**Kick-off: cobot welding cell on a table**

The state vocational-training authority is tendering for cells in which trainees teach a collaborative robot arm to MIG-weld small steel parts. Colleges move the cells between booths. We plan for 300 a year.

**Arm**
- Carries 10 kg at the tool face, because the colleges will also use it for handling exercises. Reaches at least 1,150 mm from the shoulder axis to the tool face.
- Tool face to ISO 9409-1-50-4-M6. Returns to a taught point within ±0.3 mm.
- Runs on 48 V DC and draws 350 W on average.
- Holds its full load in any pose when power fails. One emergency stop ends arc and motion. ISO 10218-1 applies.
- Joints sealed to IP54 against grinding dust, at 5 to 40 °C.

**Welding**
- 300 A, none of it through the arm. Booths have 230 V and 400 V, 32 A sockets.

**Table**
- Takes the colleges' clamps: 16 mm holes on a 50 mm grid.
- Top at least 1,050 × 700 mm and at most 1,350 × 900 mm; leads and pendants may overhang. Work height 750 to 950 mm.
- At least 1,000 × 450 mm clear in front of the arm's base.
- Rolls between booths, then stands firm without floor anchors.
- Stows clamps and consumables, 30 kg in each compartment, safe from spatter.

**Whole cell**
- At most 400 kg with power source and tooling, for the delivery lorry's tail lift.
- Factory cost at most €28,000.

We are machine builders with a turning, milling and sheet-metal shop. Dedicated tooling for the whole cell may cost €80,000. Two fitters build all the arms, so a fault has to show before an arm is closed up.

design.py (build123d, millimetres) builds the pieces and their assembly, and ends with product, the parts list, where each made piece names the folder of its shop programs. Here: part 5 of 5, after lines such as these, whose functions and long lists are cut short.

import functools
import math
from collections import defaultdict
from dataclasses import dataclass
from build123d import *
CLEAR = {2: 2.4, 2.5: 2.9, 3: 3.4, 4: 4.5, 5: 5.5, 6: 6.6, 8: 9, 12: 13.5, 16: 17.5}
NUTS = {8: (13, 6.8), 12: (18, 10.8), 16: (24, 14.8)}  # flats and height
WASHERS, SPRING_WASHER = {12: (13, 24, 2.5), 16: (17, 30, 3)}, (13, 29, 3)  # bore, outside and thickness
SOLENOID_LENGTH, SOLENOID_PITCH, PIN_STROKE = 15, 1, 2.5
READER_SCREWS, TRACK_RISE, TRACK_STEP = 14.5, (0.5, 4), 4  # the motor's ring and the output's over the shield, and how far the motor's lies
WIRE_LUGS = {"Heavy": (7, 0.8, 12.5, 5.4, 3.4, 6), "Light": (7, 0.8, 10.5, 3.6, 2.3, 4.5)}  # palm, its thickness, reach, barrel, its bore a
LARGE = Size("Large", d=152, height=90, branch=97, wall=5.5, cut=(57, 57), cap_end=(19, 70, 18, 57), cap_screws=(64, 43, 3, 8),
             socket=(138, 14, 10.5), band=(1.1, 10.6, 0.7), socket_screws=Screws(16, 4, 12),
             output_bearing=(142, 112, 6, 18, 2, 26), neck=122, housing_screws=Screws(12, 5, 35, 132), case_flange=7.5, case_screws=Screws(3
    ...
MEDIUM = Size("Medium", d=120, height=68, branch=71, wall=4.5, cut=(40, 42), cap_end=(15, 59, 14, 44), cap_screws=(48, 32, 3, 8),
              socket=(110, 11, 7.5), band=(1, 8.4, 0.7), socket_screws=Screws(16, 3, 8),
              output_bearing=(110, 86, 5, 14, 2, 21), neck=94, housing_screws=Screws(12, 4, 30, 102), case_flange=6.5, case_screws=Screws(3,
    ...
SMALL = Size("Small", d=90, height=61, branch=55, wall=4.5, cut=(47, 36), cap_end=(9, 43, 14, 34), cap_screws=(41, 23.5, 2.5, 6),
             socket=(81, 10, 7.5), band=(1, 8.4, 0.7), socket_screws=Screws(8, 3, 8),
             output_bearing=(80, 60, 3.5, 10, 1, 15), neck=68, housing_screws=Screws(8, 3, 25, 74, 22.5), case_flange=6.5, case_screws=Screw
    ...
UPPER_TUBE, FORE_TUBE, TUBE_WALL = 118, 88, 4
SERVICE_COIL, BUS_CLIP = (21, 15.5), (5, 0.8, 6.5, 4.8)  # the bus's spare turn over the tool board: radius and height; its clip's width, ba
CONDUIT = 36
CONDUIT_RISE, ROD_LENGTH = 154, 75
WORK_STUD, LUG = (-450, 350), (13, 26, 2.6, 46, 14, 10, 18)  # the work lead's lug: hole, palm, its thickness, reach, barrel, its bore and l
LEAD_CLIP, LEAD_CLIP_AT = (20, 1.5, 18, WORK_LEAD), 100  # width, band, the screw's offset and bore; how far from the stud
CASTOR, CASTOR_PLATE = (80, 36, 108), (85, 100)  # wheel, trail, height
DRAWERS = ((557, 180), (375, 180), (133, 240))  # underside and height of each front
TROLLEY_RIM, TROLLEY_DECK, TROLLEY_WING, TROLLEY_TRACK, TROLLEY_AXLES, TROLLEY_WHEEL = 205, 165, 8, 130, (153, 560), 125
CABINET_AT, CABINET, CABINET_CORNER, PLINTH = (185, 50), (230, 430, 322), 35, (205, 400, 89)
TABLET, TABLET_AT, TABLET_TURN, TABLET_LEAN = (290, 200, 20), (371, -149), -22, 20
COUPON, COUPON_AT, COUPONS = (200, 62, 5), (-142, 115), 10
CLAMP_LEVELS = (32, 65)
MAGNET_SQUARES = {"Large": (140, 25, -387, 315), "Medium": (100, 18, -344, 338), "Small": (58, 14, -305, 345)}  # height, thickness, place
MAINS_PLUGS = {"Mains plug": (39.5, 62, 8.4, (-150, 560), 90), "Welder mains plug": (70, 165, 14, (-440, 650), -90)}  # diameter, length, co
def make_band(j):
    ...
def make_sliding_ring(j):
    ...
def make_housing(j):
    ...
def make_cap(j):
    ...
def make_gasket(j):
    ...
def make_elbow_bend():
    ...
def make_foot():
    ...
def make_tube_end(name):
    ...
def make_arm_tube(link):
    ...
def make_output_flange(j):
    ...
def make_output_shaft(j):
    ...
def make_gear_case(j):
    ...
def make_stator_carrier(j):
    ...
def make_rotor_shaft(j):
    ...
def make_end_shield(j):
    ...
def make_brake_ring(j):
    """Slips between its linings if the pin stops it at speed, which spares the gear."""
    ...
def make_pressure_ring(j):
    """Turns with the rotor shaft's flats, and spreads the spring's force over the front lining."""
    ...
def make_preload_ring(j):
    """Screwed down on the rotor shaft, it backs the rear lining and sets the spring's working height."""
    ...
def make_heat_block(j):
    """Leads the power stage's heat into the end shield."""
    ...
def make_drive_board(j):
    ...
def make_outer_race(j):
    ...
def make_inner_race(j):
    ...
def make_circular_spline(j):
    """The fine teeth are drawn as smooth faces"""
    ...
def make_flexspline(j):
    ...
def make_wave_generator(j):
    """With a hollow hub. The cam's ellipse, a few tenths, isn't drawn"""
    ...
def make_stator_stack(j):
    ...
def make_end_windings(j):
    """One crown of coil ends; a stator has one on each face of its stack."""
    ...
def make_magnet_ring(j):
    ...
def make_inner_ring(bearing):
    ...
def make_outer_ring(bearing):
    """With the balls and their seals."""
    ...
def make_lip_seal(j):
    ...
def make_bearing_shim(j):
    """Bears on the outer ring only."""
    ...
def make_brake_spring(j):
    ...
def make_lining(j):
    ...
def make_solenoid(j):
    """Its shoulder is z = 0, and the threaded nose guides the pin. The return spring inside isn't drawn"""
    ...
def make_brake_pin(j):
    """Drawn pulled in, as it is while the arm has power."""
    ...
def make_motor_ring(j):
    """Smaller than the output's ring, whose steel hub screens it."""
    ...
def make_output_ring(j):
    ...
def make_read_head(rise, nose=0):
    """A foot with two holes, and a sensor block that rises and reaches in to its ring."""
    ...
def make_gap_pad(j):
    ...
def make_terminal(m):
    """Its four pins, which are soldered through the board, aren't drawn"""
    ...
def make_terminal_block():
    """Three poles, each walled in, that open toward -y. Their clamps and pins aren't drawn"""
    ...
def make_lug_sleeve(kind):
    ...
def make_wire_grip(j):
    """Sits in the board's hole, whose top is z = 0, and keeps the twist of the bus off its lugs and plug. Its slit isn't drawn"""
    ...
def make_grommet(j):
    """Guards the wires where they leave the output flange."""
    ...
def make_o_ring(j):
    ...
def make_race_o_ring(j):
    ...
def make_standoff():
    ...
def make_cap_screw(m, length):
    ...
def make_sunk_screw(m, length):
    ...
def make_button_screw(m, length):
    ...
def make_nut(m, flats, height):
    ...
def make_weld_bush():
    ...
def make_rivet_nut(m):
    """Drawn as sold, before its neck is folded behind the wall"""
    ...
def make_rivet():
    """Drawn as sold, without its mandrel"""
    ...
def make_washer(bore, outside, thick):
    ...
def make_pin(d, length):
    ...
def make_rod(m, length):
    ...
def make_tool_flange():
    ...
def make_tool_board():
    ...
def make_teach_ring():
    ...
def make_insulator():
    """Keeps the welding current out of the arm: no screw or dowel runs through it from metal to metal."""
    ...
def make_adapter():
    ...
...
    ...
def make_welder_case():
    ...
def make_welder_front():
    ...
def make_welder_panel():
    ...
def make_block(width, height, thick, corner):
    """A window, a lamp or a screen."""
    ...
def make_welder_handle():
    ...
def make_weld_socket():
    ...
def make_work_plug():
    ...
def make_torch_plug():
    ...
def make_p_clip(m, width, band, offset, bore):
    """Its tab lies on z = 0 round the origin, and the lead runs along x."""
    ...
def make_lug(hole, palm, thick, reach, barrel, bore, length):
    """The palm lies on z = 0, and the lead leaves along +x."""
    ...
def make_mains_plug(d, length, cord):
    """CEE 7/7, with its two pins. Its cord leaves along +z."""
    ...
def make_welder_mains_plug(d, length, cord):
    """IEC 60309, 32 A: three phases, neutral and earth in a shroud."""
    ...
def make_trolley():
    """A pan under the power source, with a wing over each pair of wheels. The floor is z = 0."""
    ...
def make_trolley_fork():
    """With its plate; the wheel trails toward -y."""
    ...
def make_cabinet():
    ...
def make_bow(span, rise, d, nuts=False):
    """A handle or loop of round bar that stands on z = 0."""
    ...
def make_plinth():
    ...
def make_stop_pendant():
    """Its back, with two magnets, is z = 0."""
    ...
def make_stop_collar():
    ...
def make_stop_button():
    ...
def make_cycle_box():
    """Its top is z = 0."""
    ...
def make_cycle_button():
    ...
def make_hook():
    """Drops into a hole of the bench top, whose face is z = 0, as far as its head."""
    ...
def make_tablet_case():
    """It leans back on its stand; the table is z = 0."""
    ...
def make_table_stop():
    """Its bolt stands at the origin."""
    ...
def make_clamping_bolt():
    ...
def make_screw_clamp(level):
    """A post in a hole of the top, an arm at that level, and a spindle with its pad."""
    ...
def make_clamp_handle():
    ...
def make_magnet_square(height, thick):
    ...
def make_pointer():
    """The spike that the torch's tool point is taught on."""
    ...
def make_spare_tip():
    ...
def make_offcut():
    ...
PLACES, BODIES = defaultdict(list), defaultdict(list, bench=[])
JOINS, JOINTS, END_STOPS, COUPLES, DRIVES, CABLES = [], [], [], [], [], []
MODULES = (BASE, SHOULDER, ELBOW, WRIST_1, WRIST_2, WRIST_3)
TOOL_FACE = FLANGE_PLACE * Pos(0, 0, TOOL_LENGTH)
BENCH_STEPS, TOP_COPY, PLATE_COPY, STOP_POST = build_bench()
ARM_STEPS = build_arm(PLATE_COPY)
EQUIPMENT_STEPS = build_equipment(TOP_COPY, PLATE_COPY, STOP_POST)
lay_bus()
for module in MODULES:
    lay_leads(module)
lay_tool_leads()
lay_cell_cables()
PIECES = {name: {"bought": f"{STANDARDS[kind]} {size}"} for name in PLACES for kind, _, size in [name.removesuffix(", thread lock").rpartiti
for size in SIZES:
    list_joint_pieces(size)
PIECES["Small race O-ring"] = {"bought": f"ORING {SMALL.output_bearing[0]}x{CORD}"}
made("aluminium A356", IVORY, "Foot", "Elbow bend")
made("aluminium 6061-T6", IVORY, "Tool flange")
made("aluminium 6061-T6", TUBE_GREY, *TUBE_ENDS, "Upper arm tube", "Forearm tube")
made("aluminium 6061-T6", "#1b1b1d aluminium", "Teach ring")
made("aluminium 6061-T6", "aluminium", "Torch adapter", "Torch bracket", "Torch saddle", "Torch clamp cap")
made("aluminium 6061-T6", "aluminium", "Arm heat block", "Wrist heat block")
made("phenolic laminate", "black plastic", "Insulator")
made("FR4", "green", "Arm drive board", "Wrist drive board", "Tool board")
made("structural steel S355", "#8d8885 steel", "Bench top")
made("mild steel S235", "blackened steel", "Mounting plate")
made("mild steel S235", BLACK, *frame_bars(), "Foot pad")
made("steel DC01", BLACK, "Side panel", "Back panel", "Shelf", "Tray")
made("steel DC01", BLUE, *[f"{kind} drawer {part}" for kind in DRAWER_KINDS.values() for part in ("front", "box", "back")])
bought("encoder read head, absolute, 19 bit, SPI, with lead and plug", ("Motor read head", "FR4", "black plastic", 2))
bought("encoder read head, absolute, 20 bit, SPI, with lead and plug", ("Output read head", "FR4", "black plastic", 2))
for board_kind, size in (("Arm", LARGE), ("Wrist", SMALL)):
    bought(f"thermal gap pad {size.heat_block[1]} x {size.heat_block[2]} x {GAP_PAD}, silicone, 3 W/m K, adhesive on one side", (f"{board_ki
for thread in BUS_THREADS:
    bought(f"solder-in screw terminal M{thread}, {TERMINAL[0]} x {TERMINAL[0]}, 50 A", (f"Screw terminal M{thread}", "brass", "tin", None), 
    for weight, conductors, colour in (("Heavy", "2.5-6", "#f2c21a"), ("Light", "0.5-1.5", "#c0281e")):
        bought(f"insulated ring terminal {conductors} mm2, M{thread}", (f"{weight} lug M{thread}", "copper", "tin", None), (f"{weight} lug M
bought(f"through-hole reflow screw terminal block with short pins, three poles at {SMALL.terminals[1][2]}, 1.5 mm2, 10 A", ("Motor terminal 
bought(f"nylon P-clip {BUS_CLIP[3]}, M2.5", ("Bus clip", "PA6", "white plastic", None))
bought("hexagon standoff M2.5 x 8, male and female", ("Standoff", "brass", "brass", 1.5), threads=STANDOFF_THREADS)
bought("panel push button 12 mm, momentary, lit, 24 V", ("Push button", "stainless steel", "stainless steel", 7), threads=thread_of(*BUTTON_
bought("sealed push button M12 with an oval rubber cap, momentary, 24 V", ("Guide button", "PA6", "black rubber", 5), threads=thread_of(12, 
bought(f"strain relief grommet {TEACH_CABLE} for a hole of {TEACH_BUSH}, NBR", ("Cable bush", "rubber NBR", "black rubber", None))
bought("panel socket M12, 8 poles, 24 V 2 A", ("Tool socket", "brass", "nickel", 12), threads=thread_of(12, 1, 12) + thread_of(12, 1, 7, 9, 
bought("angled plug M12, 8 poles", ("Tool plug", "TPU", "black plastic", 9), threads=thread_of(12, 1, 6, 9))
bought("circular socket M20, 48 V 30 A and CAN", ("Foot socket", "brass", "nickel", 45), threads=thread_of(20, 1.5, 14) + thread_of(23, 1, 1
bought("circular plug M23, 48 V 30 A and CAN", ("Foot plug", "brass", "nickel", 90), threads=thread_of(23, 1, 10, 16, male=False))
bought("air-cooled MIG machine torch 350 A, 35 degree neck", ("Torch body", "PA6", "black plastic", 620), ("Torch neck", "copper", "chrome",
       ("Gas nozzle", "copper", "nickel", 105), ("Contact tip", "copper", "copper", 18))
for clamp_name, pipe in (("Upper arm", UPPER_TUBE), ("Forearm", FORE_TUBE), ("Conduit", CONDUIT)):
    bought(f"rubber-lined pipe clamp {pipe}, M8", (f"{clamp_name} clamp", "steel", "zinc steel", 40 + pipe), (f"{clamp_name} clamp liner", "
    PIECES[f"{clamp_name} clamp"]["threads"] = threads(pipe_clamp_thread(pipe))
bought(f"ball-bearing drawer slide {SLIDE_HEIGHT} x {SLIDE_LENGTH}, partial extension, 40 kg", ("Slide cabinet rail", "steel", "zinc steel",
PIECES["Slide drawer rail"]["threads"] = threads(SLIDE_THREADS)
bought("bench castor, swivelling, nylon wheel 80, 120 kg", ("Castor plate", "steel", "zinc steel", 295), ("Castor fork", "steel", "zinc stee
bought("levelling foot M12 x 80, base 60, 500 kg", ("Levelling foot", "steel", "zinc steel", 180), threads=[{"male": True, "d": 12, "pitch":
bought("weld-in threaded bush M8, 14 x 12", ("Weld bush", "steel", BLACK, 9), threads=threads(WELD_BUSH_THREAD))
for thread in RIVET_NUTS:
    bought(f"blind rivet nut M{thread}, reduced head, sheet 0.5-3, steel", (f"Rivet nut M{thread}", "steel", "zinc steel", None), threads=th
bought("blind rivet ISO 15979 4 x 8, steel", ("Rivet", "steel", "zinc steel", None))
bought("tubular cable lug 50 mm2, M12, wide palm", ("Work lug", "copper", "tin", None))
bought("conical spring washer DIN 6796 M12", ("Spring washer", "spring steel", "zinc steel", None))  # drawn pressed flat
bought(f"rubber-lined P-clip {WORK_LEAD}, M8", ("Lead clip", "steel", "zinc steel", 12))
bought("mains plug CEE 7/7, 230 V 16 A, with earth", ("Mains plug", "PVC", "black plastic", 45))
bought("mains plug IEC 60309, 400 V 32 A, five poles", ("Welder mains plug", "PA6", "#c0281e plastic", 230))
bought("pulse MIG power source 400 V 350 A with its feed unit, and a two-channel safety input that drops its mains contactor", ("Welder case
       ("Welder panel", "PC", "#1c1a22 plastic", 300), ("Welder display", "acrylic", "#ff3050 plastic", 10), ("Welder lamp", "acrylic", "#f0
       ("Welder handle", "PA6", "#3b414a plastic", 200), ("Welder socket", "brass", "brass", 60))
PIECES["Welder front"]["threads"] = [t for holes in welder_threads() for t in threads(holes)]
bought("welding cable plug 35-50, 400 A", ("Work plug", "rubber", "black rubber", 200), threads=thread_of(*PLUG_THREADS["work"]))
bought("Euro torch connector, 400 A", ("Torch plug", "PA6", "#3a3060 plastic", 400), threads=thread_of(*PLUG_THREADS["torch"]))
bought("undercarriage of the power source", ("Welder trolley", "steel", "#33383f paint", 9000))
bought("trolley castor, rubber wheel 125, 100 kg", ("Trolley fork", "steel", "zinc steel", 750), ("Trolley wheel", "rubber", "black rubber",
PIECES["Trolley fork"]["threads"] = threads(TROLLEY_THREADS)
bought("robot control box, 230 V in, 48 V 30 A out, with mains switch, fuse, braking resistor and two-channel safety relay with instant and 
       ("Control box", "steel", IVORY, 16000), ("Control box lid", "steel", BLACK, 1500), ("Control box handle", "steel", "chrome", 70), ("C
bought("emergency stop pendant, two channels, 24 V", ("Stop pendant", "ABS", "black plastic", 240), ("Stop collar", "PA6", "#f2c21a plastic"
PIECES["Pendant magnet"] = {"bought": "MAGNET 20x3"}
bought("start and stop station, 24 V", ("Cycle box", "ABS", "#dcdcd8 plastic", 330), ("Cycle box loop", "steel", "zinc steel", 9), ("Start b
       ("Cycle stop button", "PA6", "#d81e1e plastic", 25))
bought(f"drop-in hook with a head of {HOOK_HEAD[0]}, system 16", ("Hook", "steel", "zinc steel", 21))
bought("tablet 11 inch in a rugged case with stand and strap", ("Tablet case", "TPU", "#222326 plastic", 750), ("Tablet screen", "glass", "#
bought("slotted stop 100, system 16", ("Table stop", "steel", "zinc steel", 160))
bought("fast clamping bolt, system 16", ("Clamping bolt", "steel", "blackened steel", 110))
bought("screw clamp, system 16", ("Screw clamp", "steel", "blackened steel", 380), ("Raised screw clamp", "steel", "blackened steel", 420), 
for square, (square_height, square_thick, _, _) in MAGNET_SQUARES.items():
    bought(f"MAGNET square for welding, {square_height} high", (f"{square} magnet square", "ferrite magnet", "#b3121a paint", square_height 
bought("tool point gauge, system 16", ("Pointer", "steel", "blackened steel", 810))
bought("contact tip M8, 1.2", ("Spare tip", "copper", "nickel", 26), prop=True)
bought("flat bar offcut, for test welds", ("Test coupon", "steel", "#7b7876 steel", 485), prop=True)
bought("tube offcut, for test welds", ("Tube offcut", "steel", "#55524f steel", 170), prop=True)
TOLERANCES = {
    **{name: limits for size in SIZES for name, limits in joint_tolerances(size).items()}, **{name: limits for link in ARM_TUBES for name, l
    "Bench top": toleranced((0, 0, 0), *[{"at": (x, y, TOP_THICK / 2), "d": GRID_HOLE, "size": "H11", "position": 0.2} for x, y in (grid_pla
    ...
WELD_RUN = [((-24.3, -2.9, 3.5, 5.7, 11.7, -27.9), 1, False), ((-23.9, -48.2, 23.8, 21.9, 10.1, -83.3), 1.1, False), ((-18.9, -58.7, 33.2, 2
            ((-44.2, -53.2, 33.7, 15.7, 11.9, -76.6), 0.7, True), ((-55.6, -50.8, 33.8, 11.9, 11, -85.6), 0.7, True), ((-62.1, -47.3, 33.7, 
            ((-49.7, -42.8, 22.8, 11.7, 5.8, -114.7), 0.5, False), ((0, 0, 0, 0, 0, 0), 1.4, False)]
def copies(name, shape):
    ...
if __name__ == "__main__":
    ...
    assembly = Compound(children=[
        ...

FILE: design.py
        *copies("Large output shaft", make_output_shaft(LARGE)),  # Large output shaft
        *copies("Large gear case", make_gear_case(LARGE)),  # Large gear case
        *copies("Large stator carrier", make_stator_carrier(LARGE)),  # Large stator carrier
        *copies("Large rotor shaft", make_rotor_shaft(LARGE)),  # Large rotor shaft
        *copies("Large end shield", make_end_shield(LARGE)),  # Large end shield
        *copies("Large brake ring", make_brake_ring(LARGE)),  # Large brake ring
        *copies("Large pressure ring", make_pressure_ring(LARGE)),  # Large pressure ring
        *copies("Large preload ring", make_preload_ring(LARGE)),  # Large preload ring
        *copies("Large brake lining", make_lining(LARGE)),  # Large brake lining
        *copies("Large brake spring", make_brake_spring(LARGE)),  # Large brake spring
        *copies("Large outer race", make_outer_race(LARGE)),  # Large outer race
        *copies("Large inner race", make_inner_race(LARGE)),  # Large inner race
        *copies("Large circular spline", make_circular_spline(LARGE)),  # Large circular spline
        *copies("Large flexspline", make_flexspline(LARGE)),  # Large flexspline
        *copies("Large wave generator", make_wave_generator(LARGE)),  # Large wave generator
        *copies("Large stator stack", make_stator_stack(LARGE)),  # Large stator stack
        *copies("Large end windings", make_end_windings(LARGE)),  # Large end windings
        *copies("Large magnet ring", make_magnet_ring(LARGE)),  # Large magnet ring
        *copies("Large lip seal", make_lip_seal(LARGE)),  # Large lip seal

        *copies("Large bearing shim", make_bearing_shim(LARGE)),  # Large bearing shim
        *copies("Large brake pin", make_brake_pin(LARGE)),  # Large brake pin
        *copies("Large brake solenoid", make_solenoid(LARGE)),  # Large brake solenoid
        *copies("Large grommet", make_grommet(LARGE)),  # Large grommet
        *copies("Large wire grip", make_wire_grip(LARGE)),  # Large wire grip
        *copies("Large O-ring", make_o_ring(LARGE)),  # Large O-ring
        *copies("Large motor encoder ring", make_motor_ring(LARGE)),  # Large motor encoder ring
        *copies("Large output encoder ring", make_output_ring(LARGE)),  # Large output encoder ring
        *copies("Medium housing", make_housing(MEDIUM)),  # Medium housing
        *copies("Medium cap", make_cap(MEDIUM)),  # Medium cap
        *copies("Medium gasket", make_gasket(MEDIUM)),  # Medium gasket
        *copies("Medium band", make_band(MEDIUM)),  # Medium band
        *copies("Medium sliding ring", make_sliding_ring(MEDIUM)),  # Medium sliding ring
        *copies("Medium output flange", make_output_flange(MEDIUM)),  # Medium output flange
        *copies("Medium output shaft", make_output_shaft(MEDIUM)),  # Medium output shaft
        *copies("Medium gear case", make_gear_case(MEDIUM)),  # Medium gear case
        *copies("Medium stator carrier", make_stator_carrier(MEDIUM)),  # Medium stator carrier
        *copies("Medium rotor shaft", make_rotor_shaft(MEDIUM)),  # Medium rotor shaft
        *copies("Medium end shield", make_end_shield(MEDIUM)),  # Medium end shield
        *copies("Medium brake ring", make_brake_ring(MEDIUM)),  # Medium brake ring
        *copies("Medium pressure ring", make_pressure_ring(MEDIUM)),  # Medium pressure ring
        *copies("Medium preload ring", make_preload_ring(MEDIUM)),  # Medium preload ring
        *copies("Medium brake lining", make_lining(MEDIUM)),  # Medium brake lining
        *copies("Medium brake spring", make_brake_spring(MEDIUM)),  # Medium brake spring
        *copies("Medium outer race", make_outer_race(MEDIUM)),  # Medium outer race
        *copies("Medium inner race", make_inner_race(MEDIUM)),  # Medium inner race
        *copies("Medium circular spline", make_circular_spline(MEDIUM)),  # Medium circular spline
        *copies("Medium flexspline", make_flexspline(MEDIUM)),  # Medium flexspline
        *copies("Medium wave generator", make_wave_generator(MEDIUM)),  # Medium wave generator
        *copies("Medium stator stack", make_stator_stack(MEDIUM)),  # Medium stator stack
        *copies("Medium end windings", make_end_windings(MEDIUM)),  # Medium end windings
        *copies("Medium magnet ring", make_magnet_ring(MEDIUM)),  # Medium magnet ring
        *copies("Medium lip seal", make_lip_seal(MEDIUM)),  # Medium lip seal
        *copies("Medium bearing shim", make_bearing_shim(MEDIUM)),  # Medium bearing shim
        *copies("Medium brake pin", make_brake_pin(MEDIUM)),  # Medium brake pin
        *copies("Medium brake solenoid", make_solenoid(MEDIUM)),  # Medium brake solenoid
        *copies("Medium grommet", make_grommet(MEDIUM)),  # Medium grommet
        *copies("Medium wire grip", make_wire_grip(MEDIUM)),  # Medium wire grip
        *copies("Medium O-ring", make_o_ring(MEDIUM)),  # Medium O-ring
        *copies("Medium motor encoder ring", make_motor_ring(MEDIUM)),  # Medium motor encoder ring
        *copies("Medium output encoder ring", make_output_ring(MEDIUM)),  # Medium output encoder ring
        *copies("Small housing", make_housing(SMALL)),  # Small housing
        *copies("Small cap", make_cap(SMALL)),  # Small cap
        *copies("Small gasket", make_gasket(SMALL)),  # Small gasket
        *copies("Small band", make_band(SMALL)),  # Small band
        *copies("Small sliding ring", make_sliding_ring(SMALL)),  # Small sliding ring
        *copies("Small output flange", make_output_flange(SMALL)),  # Small output flange
        *copies("Small output shaft", make_output_shaft(SMALL)),  # Small output shaft
        *copies("Small gear case", make_gear_case(SMALL)),  # Small gear case
        *copies("Small stator carrier", make_stator_carrier(SMALL)),  # Small stator carrier
        *copies("Small rotor shaft", make_rotor_shaft(SMALL)),  # Small rotor shaft
        *copies("Small end shield", make_end_shield(SMALL)),  # Small end shield
        *copies("Small brake ring", make_brake_ring(SMALL)),  # Small brake ring
        *copies("Small pressure ring", make_pressure_ring(SMALL)),  # Small pressure ring
        *copies("Small preload ring", make_preload_ring(SMALL)),  # Small preload ring
        *copies("Small brake lining", make_lining(SMALL)),  # Small brake lining
        *copies("Small brake spring", make_brake_spring(SMALL)),  # Small brake spring
        *copies("Small outer race", make_outer_race(SMALL)),  # Small outer race
        *copies("Small inner race", make_inner_race(SMALL)),  # Small inner race
        *copies("Small circular spline", make_circular_spline(SMALL)),  # Small circular spline
        *copies("Small flexspline", make_flexspline(SMALL)),  # Small flexspline
        *copies("Small wave generator", make_wave_generator(SMALL)),  # Small wave generator
        *copies("Small stator stack", make_stator_stack(SMALL)),  # Small stator stack
        *copies("Small end windings", make_end_windings(SMALL)),  # Small end windings
        *copies("Small magnet ring", make_magnet_ring(SMALL)),  # Small magnet ring
        *copies("Small lip seal", make_lip_seal(SMALL)),  # Small lip seal
        *copies("Small bearing shim", make_bearing_shim(SMALL)),  # Small bearing shim
        *copies("Small brake pin", make_brake_pin(SMALL)),  # Small brake pin
        *copies("Small brake solenoid", make_solenoid(SMALL)),  # Small brake solenoid
        *copies("Small grommet", make_grommet(SMALL)),  # Small grommet
        *copies("Small wire grip", make_wire_grip(SMALL)),  # Small wire grip
        *copies("Small O-ring", make_o_ring(SMALL)),  # Small O-ring
        *copies("Small race O-ring", make_race_o_ring(SMALL)),  # Small race O-ring
        *copies("Small motor encoder ring", make_motor_ring(SMALL)),  # Small motor encoder ring
        *copies("Small output encoder ring", make_output_ring(SMALL)),  # Small output encoder ring
        *copies("Bearing 6806 inner ring", make_inner_ring(LARGE.bearing)),  # Bearing 6806 inner ring
        *copies("Bearing 6806 outer ring", make_outer_ring(LARGE.bearing)),  # Bearing 6806 outer ring
        *copies("Bearing 6804 inner ring", make_inner_ring(LARGE.steady)),  # Bearing 6804 inner ring
        *copies("Bearing 6804 outer ring", make_outer_ring(LARGE.steady)),  # Bearing 6804 outer ring
        *copies("Bearing 6805 inner ring", make_inner_ring(MEDIUM.bearing)),  # Bearing 6805 inner ring
        *copies("Bearing 6805 outer ring", make_outer_ring(MEDIUM.bearing)),  # Bearing 6805 outer ring
        *copies("Bearing 6705 inner ring", make_inner_ring(MEDIUM.rear)),  # Bearing 6705 inner ring
        *copies("Bearing 6705 outer ring", make_outer_ring(MEDIUM.rear)),  # Bearing 6705 outer ring
        *copies("Bearing 6802 inner ring", make_inner_ring(MEDIUM.steady)),  # Bearing 6802 inner ring
        *copies("Bearing 6802 outer ring", make_outer_ring(MEDIUM.steady)),  # Bearing 6802 outer ring
        *copies("Bearing 6800 inner ring", make_inner_ring(SMALL.steady)),  # Bearing 6800 inner ring
        *copies("Bearing 6800 outer ring", make_outer_ring(SMALL.steady)),  # Bearing 6800 outer ring
        *copies("Arm drive board", make_drive_board(LARGE)),  # Arm drive board
        *copies("Wrist drive board", make_drive_board(SMALL)),  # Wrist drive board
        *copies("Arm heat block", make_heat_block(LARGE)),  # Arm heat block
        *copies("Wrist heat block", make_heat_block(SMALL)),  # Wrist heat block
        *copies("Arm gap pad", make_gap_pad(LARGE)),  # Arm gap pad
        *copies("Wrist gap pad", make_gap_pad(SMALL)),  # Wrist gap pad
        *copies("Screw terminal M3", make_terminal(3)),  # Screw terminal M3
        *copies("Screw terminal M4", make_terminal(4)),  # Screw terminal M4
        *copies("Heavy lug M3", make_lug(CLEAR[3], *WIRE_LUGS["Heavy"])),  # Heavy lug M3
        *copies("Heavy lug M4", make_lug(CLEAR[4], *WIRE_LUGS["Heavy"])),  # Heavy lug M4
        *copies("Light lug M3", make_lug(CLEAR[3], *WIRE_LUGS["Light"])),  # Light lug M3
        *copies("Light lug M4", make_lug(CLEAR[4], *WIRE_LUGS["Light"])),  # Light lug M4
        *copies("Heavy lug M3 sleeve", make_lug_sleeve("Heavy")),  # Heavy lug M3 sleeve
        *copies("Heavy lug M4 sleeve", make_lug_sleeve("Heavy")),  # Heavy lug M4 sleeve
        *copies("Light lug M3 sleeve", make_lug_sleeve("Light")),  # Light lug M3 sleeve
        *copies("Light lug M4 sleeve", make_lug_sleeve("Light")),  # Light lug M4 sleeve
        *copies("Motor terminal block", make_terminal_block()),  # Motor terminal block
        *copies("Motor read head", make_read_head(TRACK_RISE[0], TRACK_STEP)),  # Motor read head
        *copies("Output read head", make_read_head(TRACK_RISE[1])),  # Output read head
        *copies("Standoff", make_standoff()),  # Standoff
        *copies("Foot", make_foot()),  # Foot
        *copies("Foot socket", make_foot_socket()),  # Foot socket
        *copies("Foot plug", make_foot_plug()),  # Foot plug
        *copies("Elbow bend", make_elbow_bend()),  # Elbow bend
        *copies("Upper arm flare", make_tube_end("Upper arm flare")),  # Upper arm flare
        *copies("Upper arm collar", make_tube_end("Upper arm collar")),  # Upper arm collar
        *copies("Forearm flare", make_tube_end("Forearm flare")),  # Forearm flare
        *copies("Forearm collar", make_tube_end("Forearm collar")),  # Forearm collar
        *copies("Upper arm tube", make_arm_tube("Upper arm")),  # Upper arm tube
        *copies("Forearm tube", make_arm_tube("Forearm")),  # Forearm tube
        *copies("Upper arm clamp", make_pipe_clamp(UPPER_TUBE)),  # Upper arm clamp
        *copies("Upper arm clamp liner", make_clamp_liner(UPPER_TUBE)),  # Upper arm clamp liner
        *copies("Forearm clamp", make_pipe_clamp(FORE_TUBE)),  # Forearm clamp
        *copies("Forearm clamp liner", make_clamp_liner(FORE_TUBE)),  # Forearm clamp liner
        *copies("Conduit clamp", make_pipe_clamp(CONDUIT)),  # Conduit clamp
        *copies("Conduit clamp liner", make_clamp_liner(CONDUIT)),  # Conduit clamp liner
        *copies("Tool flange", make_tool_flange()),  # Tool flange
        *copies("Tool board", make_tool_board()),  # Tool board
        *copies("Tool socket", make_tool_socket()),  # Tool socket
        *copies("Tool plug", make_tool_plug()),  # Tool plug
        *copies("Guide button", make_guide_button()),  # Guide button
        *copies("Push button", make_push_button()),  # Push button
        *copies("Cable bush", make_cable_bush()),  # Cable bush
        *copies("Teach ring", make_teach_ring()),  # Teach ring
        *copies("Insulator", make_insulator()),  # Insulator
        *copies("Torch adapter", make_adapter()),  # Torch adapter
        *copies("Torch bracket", make_torch_bracket()),  # Torch bracket
        *copies("Torch saddle", make_clamp_half(-1)),  # Torch saddle
        *copies("Torch clamp cap", make_clamp_half(1)),  # Torch clamp cap
        *copies("Torch body", make_torch_body()),  # Torch body
        *copies("Torch neck", make_torch_neck()),  # Torch neck
        *copies("Tip adapter", make_tip_adapter()),  # Tip adapter
        *copies("Gas nozzle", make_nozzle()),  # Gas nozzle
        *copies("Contact tip", make_contact_tip()),  # Contact tip
        *copies("Bench top", make_bench_top()),  # Bench top
        *copies("Mounting plate", make_mounting_plate()),  # Mounting plate
        *copies("Corner post", make_frame_bar("Corner post")),  # Corner post
        *copies("Middle post", make_frame_bar("Middle post")),  # Middle post
        *copies("Long apron", make_frame_bar("Long apron")),  # Long apron
        *copies("End apron", make_frame_bar("End apron")),  # End apron
        *copies("Cross rail", make_frame_bar("Cross rail")),  # Cross rail
        *copies("Drawer sill", make_frame_bar("Drawer sill")),  # Drawer sill
        *copies("Shelf sill", make_frame_bar("Shelf sill")),  # Shelf sill
        *copies("Castor carrier", make_frame_bar("Castor carrier")),  # Castor carrier
        *copies("Low castor carrier", make_frame_bar("Low castor carrier")),  # Low castor carrier
        *copies("Foot pad", make_foot_pad()),  # Foot pad
        *copies("Weld bush", make_weld_bush()),  # Weld bush
        *copies("Rivet nut M4", make_rivet_nut(4)),  # Rivet nut M4
        *copies("Rivet nut M5", make_rivet_nut(5)),  # Rivet nut M5
        *copies("Rivet", make_rivet()),  # Rivet
        *copies("Shelf", make_shelf()),  # Shelf
        *copies("Side panel", make_panel(*SIDE_PANEL)),  # Side panel
        *copies("Back panel", make_panel(*BACK_PANEL)),  # Back panel
        *copies("Shallow drawer front", make_drawer_front(DRAWERS[0][1])),  # Shallow drawer front
        *copies("Shallow drawer box", make_drawer_box(DRAWERS[0][1])),  # Shallow drawer box
        *copies("Shallow drawer back", make_drawer_back(DRAWERS[0][1])),  # Shallow drawer back
        *copies("Deep drawer front", make_drawer_front(DRAWERS[2][1])),  # Deep drawer front
        *copies("Deep drawer box", make_drawer_box(DRAWERS[2][1])),  # Deep drawer box
        *copies("Deep drawer back", make_drawer_back(DRAWERS[2][1])),  # Deep drawer back
        *copies("Tray", make_pan(*TRAY)),  # Tray
        *copies("Slide cabinet rail", make_cabinet_rail()),  # Slide cabinet rail
        *copies("Slide drawer rail", make_drawer_rail()),  # Slide drawer rail
        *copies("Castor plate", make_castor_plate()),  # Castor plate
        *copies("Castor fork", make_castor_fork(*CASTOR)),  # Castor fork
        *copies("Castor wheel", make_wheel(CASTOR[0])),  # Castor wheel
        *copies("Levelling foot", make_levelling_foot()),  # Levelling foot
        *copies("Welder case", make_welder_case()),  # Welder case
        *copies("Welder front", make_welder_front()),  # Welder front
        *copies("Welder panel", make_welder_panel()),  # Welder panel
        *copies("Welder handle", make_welder_handle()),  # Welder handle
        *copies("Work plug", make_work_plug()),  # Work plug
        *copies("Torch plug", make_torch_plug()),  # Torch plug
        *copies("Work lug", make_lug(*LUG)),  # Work lug
        *copies("Spring washer", make_washer(*SPRING_WASHER)),  # Spring washer
        *copies("Lead clip", make_p_clip(8, *LEAD_CLIP)),  # Lead clip
        *copies("Bus clip", make_p_clip(2.5, *BUS_CLIP)),  # Bus clip
        *copies("Mains plug", make_mains_plug(*MAINS_PLUGS["Mains plug"][:3])),  # Mains plug
        *copies("Welder mains plug", make_welder_mains_plug(*MAINS_PLUGS["Welder mains plug"][:3])),  # Welder mains plug
        *copies("Welder display", make_block(80, 22, 1, 2)),  # Welder display
        *copies("Welder lamp", make_block(160, 12, 3, 5)),  # Welder lamp
        *copies("Welder socket", make_weld_socket()),  # Welder socket
        *copies("Welder trolley", make_trolley()),  # Welder trolley
        *copies("Trolley fork", make_trolley_fork()),  # Trolley fork
        *copies("Trolley wheel", make_wheel(TROLLEY_WHEEL)),  # Trolley wheel
        *copies("Control box", make_cabinet()),  # Control box
        *copies("Control box lid", make_block(*CABINET[:2], 2, CABINET_CORNER)),  # Control box lid
        *copies("Control box handle", make_bow(105, 35, 8)),  # Control box handle
        *copies("Control box plinth", make_plinth()),  # Control box plinth
        *copies("Stop pendant", make_stop_pendant()),  # Stop pendant
        *copies("Stop collar", make_stop_collar()),  # Stop collar
        *copies("Emergency stop button", make_stop_button()),  # Emergency stop button
        *copies("Cycle box", make_cycle_box()),  # Cycle box
        *copies("Cycle box loop", make_bow(50, 34, 4, nuts=True)),  # Cycle box loop
        *copies("Start button", make_cycle_button()),  # Start button
        *copies("Cycle stop button", make_cycle_button()),  # Cycle stop button
        *copies("Hook", make_hook()),  # Hook
        *copies("Tablet case", make_tablet_case()),  # Tablet case
        *copies("Tablet screen", make_block(TABLET[0] - 30, TABLET[1] - 30, 1, 5)),  # Tablet screen
        *copies("Table stop", make_table_stop()),  # Table stop
        *copies("Clamping bolt", make_clamping_bolt()),  # Clamping bolt
        *copies("Raised screw clamp", make_screw_clamp(CLAMP_LEVELS[1])),  # Raised screw clamp
        *copies("Screw clamp", make_screw_clamp(CLAMP_LEVELS[0])),  # Screw clamp
        *copies("Screw clamp handle", make_clamp_handle()),  # Screw clamp handle
        *copies("Large magnet square", make_magnet_square(*MAGNET_SQUARES["Large"][:2])),  # Large magnet square
        *copies("Medium magnet square", make_magnet_square(*MAGNET_SQUARES["Medium"][:2])),  # Medium magnet square
        *copies("Small magnet square", make_magnet_square(*MAGNET_SQUARES["Small"][:2])),  # Small magnet square
        *copies("Pendant magnet", make_washer(0, 20, 3)),  # Pendant magnet
        *copies("Pointer", make_pointer()),  # Pointer
        *copies("Spare tip", make_spare_tip()),  # Spare tip
        *copies("Test coupon", make_block(*COUPON, 0.5)),  # Test coupon
        *copies("Tube offcut", make_offcut()),  # Tube offcut
        *copies("Button screw M2.5x6, thread lock", make_button_screw(2.5, 6)),  # Button screw M2.5x6, thread lock
        *copies("Button screw M3x6, thread lock", make_button_screw(3, 6)),  # Button screw M3x6, thread lock
        *copies("Button screw M4x6, thread lock", make_button_screw(4, 6)),  # Button screw M4x6, thread lock
        *copies("Button screw M4x12, thread lock", make_button_screw(4, 12)),  # Button screw M4x12, thread lock
        *copies("Button screw M5x16, thread lock", make_button_screw(5, 16)),  # Button screw M5x16, thread lock
        *copies("Button screw M8x12, thread lock", make_button_screw(8, 12)),  # Button screw M8x12, thread lock
        *copies("Button screw M8x16, thread lock", make_button_screw(8, 16)),  # Button screw M8x16, thread lock
        *copies("Cap screw M2x5, thread lock", make_cap_screw(2, 5)),  # Cap screw M2x5, thread lock
        *copies("Cap screw M2x6, thread lock", make_cap_screw(2, 6)),  # Cap screw M2x6, thread lock
        *copies("Cap screw M2.5x6", make_cap_screw(2.5, 6)),  # Cap screw M2.5x6
        *copies("Cap screw M3x8", make_cap_screw(3, 8)),  # Cap screw M3x8
        *copies("Cap screw M3x16, thread lock", make_cap_screw(3, 16)),  # Cap screw M3x16, thread lock
        *copies("Cap screw M3x20, thread lock", make_cap_screw(3, 20)),  # Cap screw M3x20, thread lock
        *copies("Cap screw M3x25, thread lock", make_cap_screw(3, 25)),  # Cap screw M3x25, thread lock
        *copies("Cap screw M4x10, thread lock", make_cap_screw(4, 10)),  # Cap screw M4x10, thread lock
        *copies("Cap screw M4x20, thread lock", make_cap_screw(4, 20)),  # Cap screw M4x20, thread lock
        *copies("Cap screw M4x30, thread lock", make_cap_screw(4, 30)),  # Cap screw M4x30, thread lock
        *copies("Cap screw M5x10, thread lock", make_cap_screw(5, 10)),  # Cap screw M5x10, thread lock
        *copies("Cap screw M5x16, thread lock", make_cap_screw(5, 16)),  # Cap screw M5x16, thread lock
        *copies("Cap screw M5x25, thread lock", make_cap_screw(5, 25)),  # Cap screw M5x25, thread lock
        *copies("Cap screw M5x35, thread lock", make_cap_screw(5, 35)),  # Cap screw M5x35, thread lock
        *copies("Cap screw M6x16, thread lock", make_cap_screw(6, 16)),  # Cap screw M6x16, thread lock
        *copies("Cap screw M6x20, thread lock", make_cap_screw(6, 20)),  # Cap screw M6x20, thread lock
        *copies("Cap screw M6x45, thread lock", make_cap_screw(6, 45)),  # Cap screw M6x45, thread lock
        *copies("Cap screw M8x16, thread lock", make_cap_screw(8, 16)),  # Cap screw M8x16, thread lock
        *copies("Cap screw M8x30, thread lock", make_cap_screw(8, 30)),  # Cap screw M8x30, thread lock
        *copies("Cap screw M16x65, thread lock", make_cap_screw(16, 65)),  # Cap screw M16x65, thread lock
        *copies("Countersunk screw M3x8, thread lock", make_sunk_screw(3, 8)),  # Countersunk screw M3x8, thread lock
        *copies("Countersunk screw M3x12, thread lock", make_sunk_screw(3, 12)),  # Countersunk screw M3x12, thread lock
        *copies("Countersunk screw M4x12, thread lock", make_sunk_screw(4, 12)),  # Countersunk screw M4x12, thread lock

        *copies("Countersunk screw M8x20, thread lock", make_sunk_screw(8, 20)),  # Countersunk screw M8x20, thread lock
        *copies("Countersunk screw M8x25, thread lock", make_sunk_screw(8, 25)),  # Countersunk screw M8x25, thread lock
        *copies("Countersunk screw M12x35, thread lock", make_sunk_screw(12, 35)),  # Countersunk screw M12x35, thread lock
        *copies("Nut M8", make_nut(8, *NUTS[8])),  # Nut M8
        *copies("Nut M12", make_nut(12, *NUTS[12])),  # Nut M12
        *copies("Nut M16", make_nut(16, *NUTS[16])),  # Nut M16
        *copies("Dowel pin 5x12", make_pin(5, 12)),  # Dowel pin 5x12
        *copies("Dowel pin 5x24", make_pin(5, 24)),  # Dowel pin 5x24
        *copies("Dowel pin 6x8", make_pin(6, 8)),  # Dowel pin 6x8
        *copies("Dowel pin 6x14", make_pin(6, 14)),  # Dowel pin 6x14
        *copies("Dowel pin 8x40", make_pin(8, 40)),  # Dowel pin 8x40
        *copies("Threaded rod M8x75", make_rod(8, ROD_LENGTH)),  # Threaded rod M8x75
        *copies("Washer M12", make_washer(*WASHERS[12])),  # Washer M12
        *copies("Washer M16", make_washer(*WASHERS[16])),  # Washer M16
    ])

    product = {
        "name": "Cobot welding cell: six-axis robot arm with MIG torch on a bench",
        "yearly": 300,
        "pieces": PIECES,
        "bodies": BODIES,
        "joins": JOINS,
        "joints": JOINTS,  # the bare arm's travel: with the torch lead on it, the programs keep each axis within about half a turn
        "stops": END_STOPS,
        "couples": COUPLES,
        "drives": DRIVES,
        # Each peak is its motor's peak torque through the reducer, at an efficiency of 0.7. The motors' continuous torques give 301, 147 and 35 N m,
        # which covers the rated load at full stretch: 286 at the shoulder, 132 at the elbow, 26 at the wrist. That is over the reducers' rated torque,
        # as in such arms, and two thirds of their peak. The controller limits each move's acceleration to what the bench stands unanchored.
        "tools": [{"on": "Tool flange-1", "at": TOOL_FACE.position, "payload_kg": 10}],
        # Supply: the control box makes 48 V, 30 A from the mains, and the controller keeps the sum of all joints under that. It reaches the foot's
        # socket with CAN, and runs on from terminal to terminal through the hollow shafts: on 4 mm2 as far as the elbow, and behind a 15 A fuse
        # on the elbow's board on 1.5 mm2 to the three wrists (11 A at rated torque and speed) and the tool board, which has a 1 A fuse.
        # Each joint's drive board takes 12 V (gate drivers, brake) and 3.3 V (controller, encoders) from it, and serves its own joint:
        #   motor: three half bridges, three leads; continuous and peak 23 and 33 A at base and shoulder, 18 and 24 A at the elbow, 4.2 and 8.4 A in the wrist
        #   brake: a low-side switch, 12 V 0.2 A, two leads; without power the pin drops into the brake ring
        #   motor encoder and output encoder: SPI, 3.3 V 40 mA, one lead each, round the board's rim to a plug on its top
        #   DC link: ceramic only, 22 uF 100 V each, which keeps 9.5 uF at 48 V and bears 4 A. The bridge ripples at 40 kHz, with 0.65 of the motor's
        #   current at worst: 15 A on eighteen of them in the arm, 2.7 A on five in a wrist, so 0.85 A each at most, and 1.2 V on the rail at peak current
        # The tool board takes 48 V and CAN by keyed plugs, makes 24 V, 1 A for the tool's socket, and reads the flange's button and both of the teach ring's.
        # The emergency stop's two channels open the control box's safety relay. Its instant contacts drop the welder's mains contactor through the
        # safety lead, which ends arc, wire feed and gas, and order the drives to brake. Its delayed contacts cut the 48 V half a second later
        # (stop category 1), so that the pins drop at standstill. Start and stop are 24 V inputs.
        # The welder has its own 400 V supply, takes its commands by Ethernet, and drives 350 A through torch lead, arc, bench top and work lead.
        # Welder and control box are earthed through their own cords. The arm's 48 V is separated from the mains and from its metal, and its
        # cable has no earth core, which welding current could stray into.
        # The tablet runs on its own cell, and talks to the control box by radio. The gas bottle and its hose are the user's.
        "cables": CABLES,
        "tolerances": TOLERANCES,
        "order": BENCH_STEPS + ARM_STEPS + EQUIPMENT_STEPS,
        "show": [*[{"move": dict(zip([m.name for m in MODULES], angles)), "seconds": seconds, "steady": welding} for angles, seconds, welding in WELD_RUN],
                 {"move": {f"{m.name} brake": PIN_STROKE for m in MODULES}, "seconds": 0.2}],
        # Volts and watts are the arm's alone
        "spec": {"grams": 320000, "volts": 48, "watts": 350, "mates": [["Tool flange-1", "PCD 50"]]},
    }
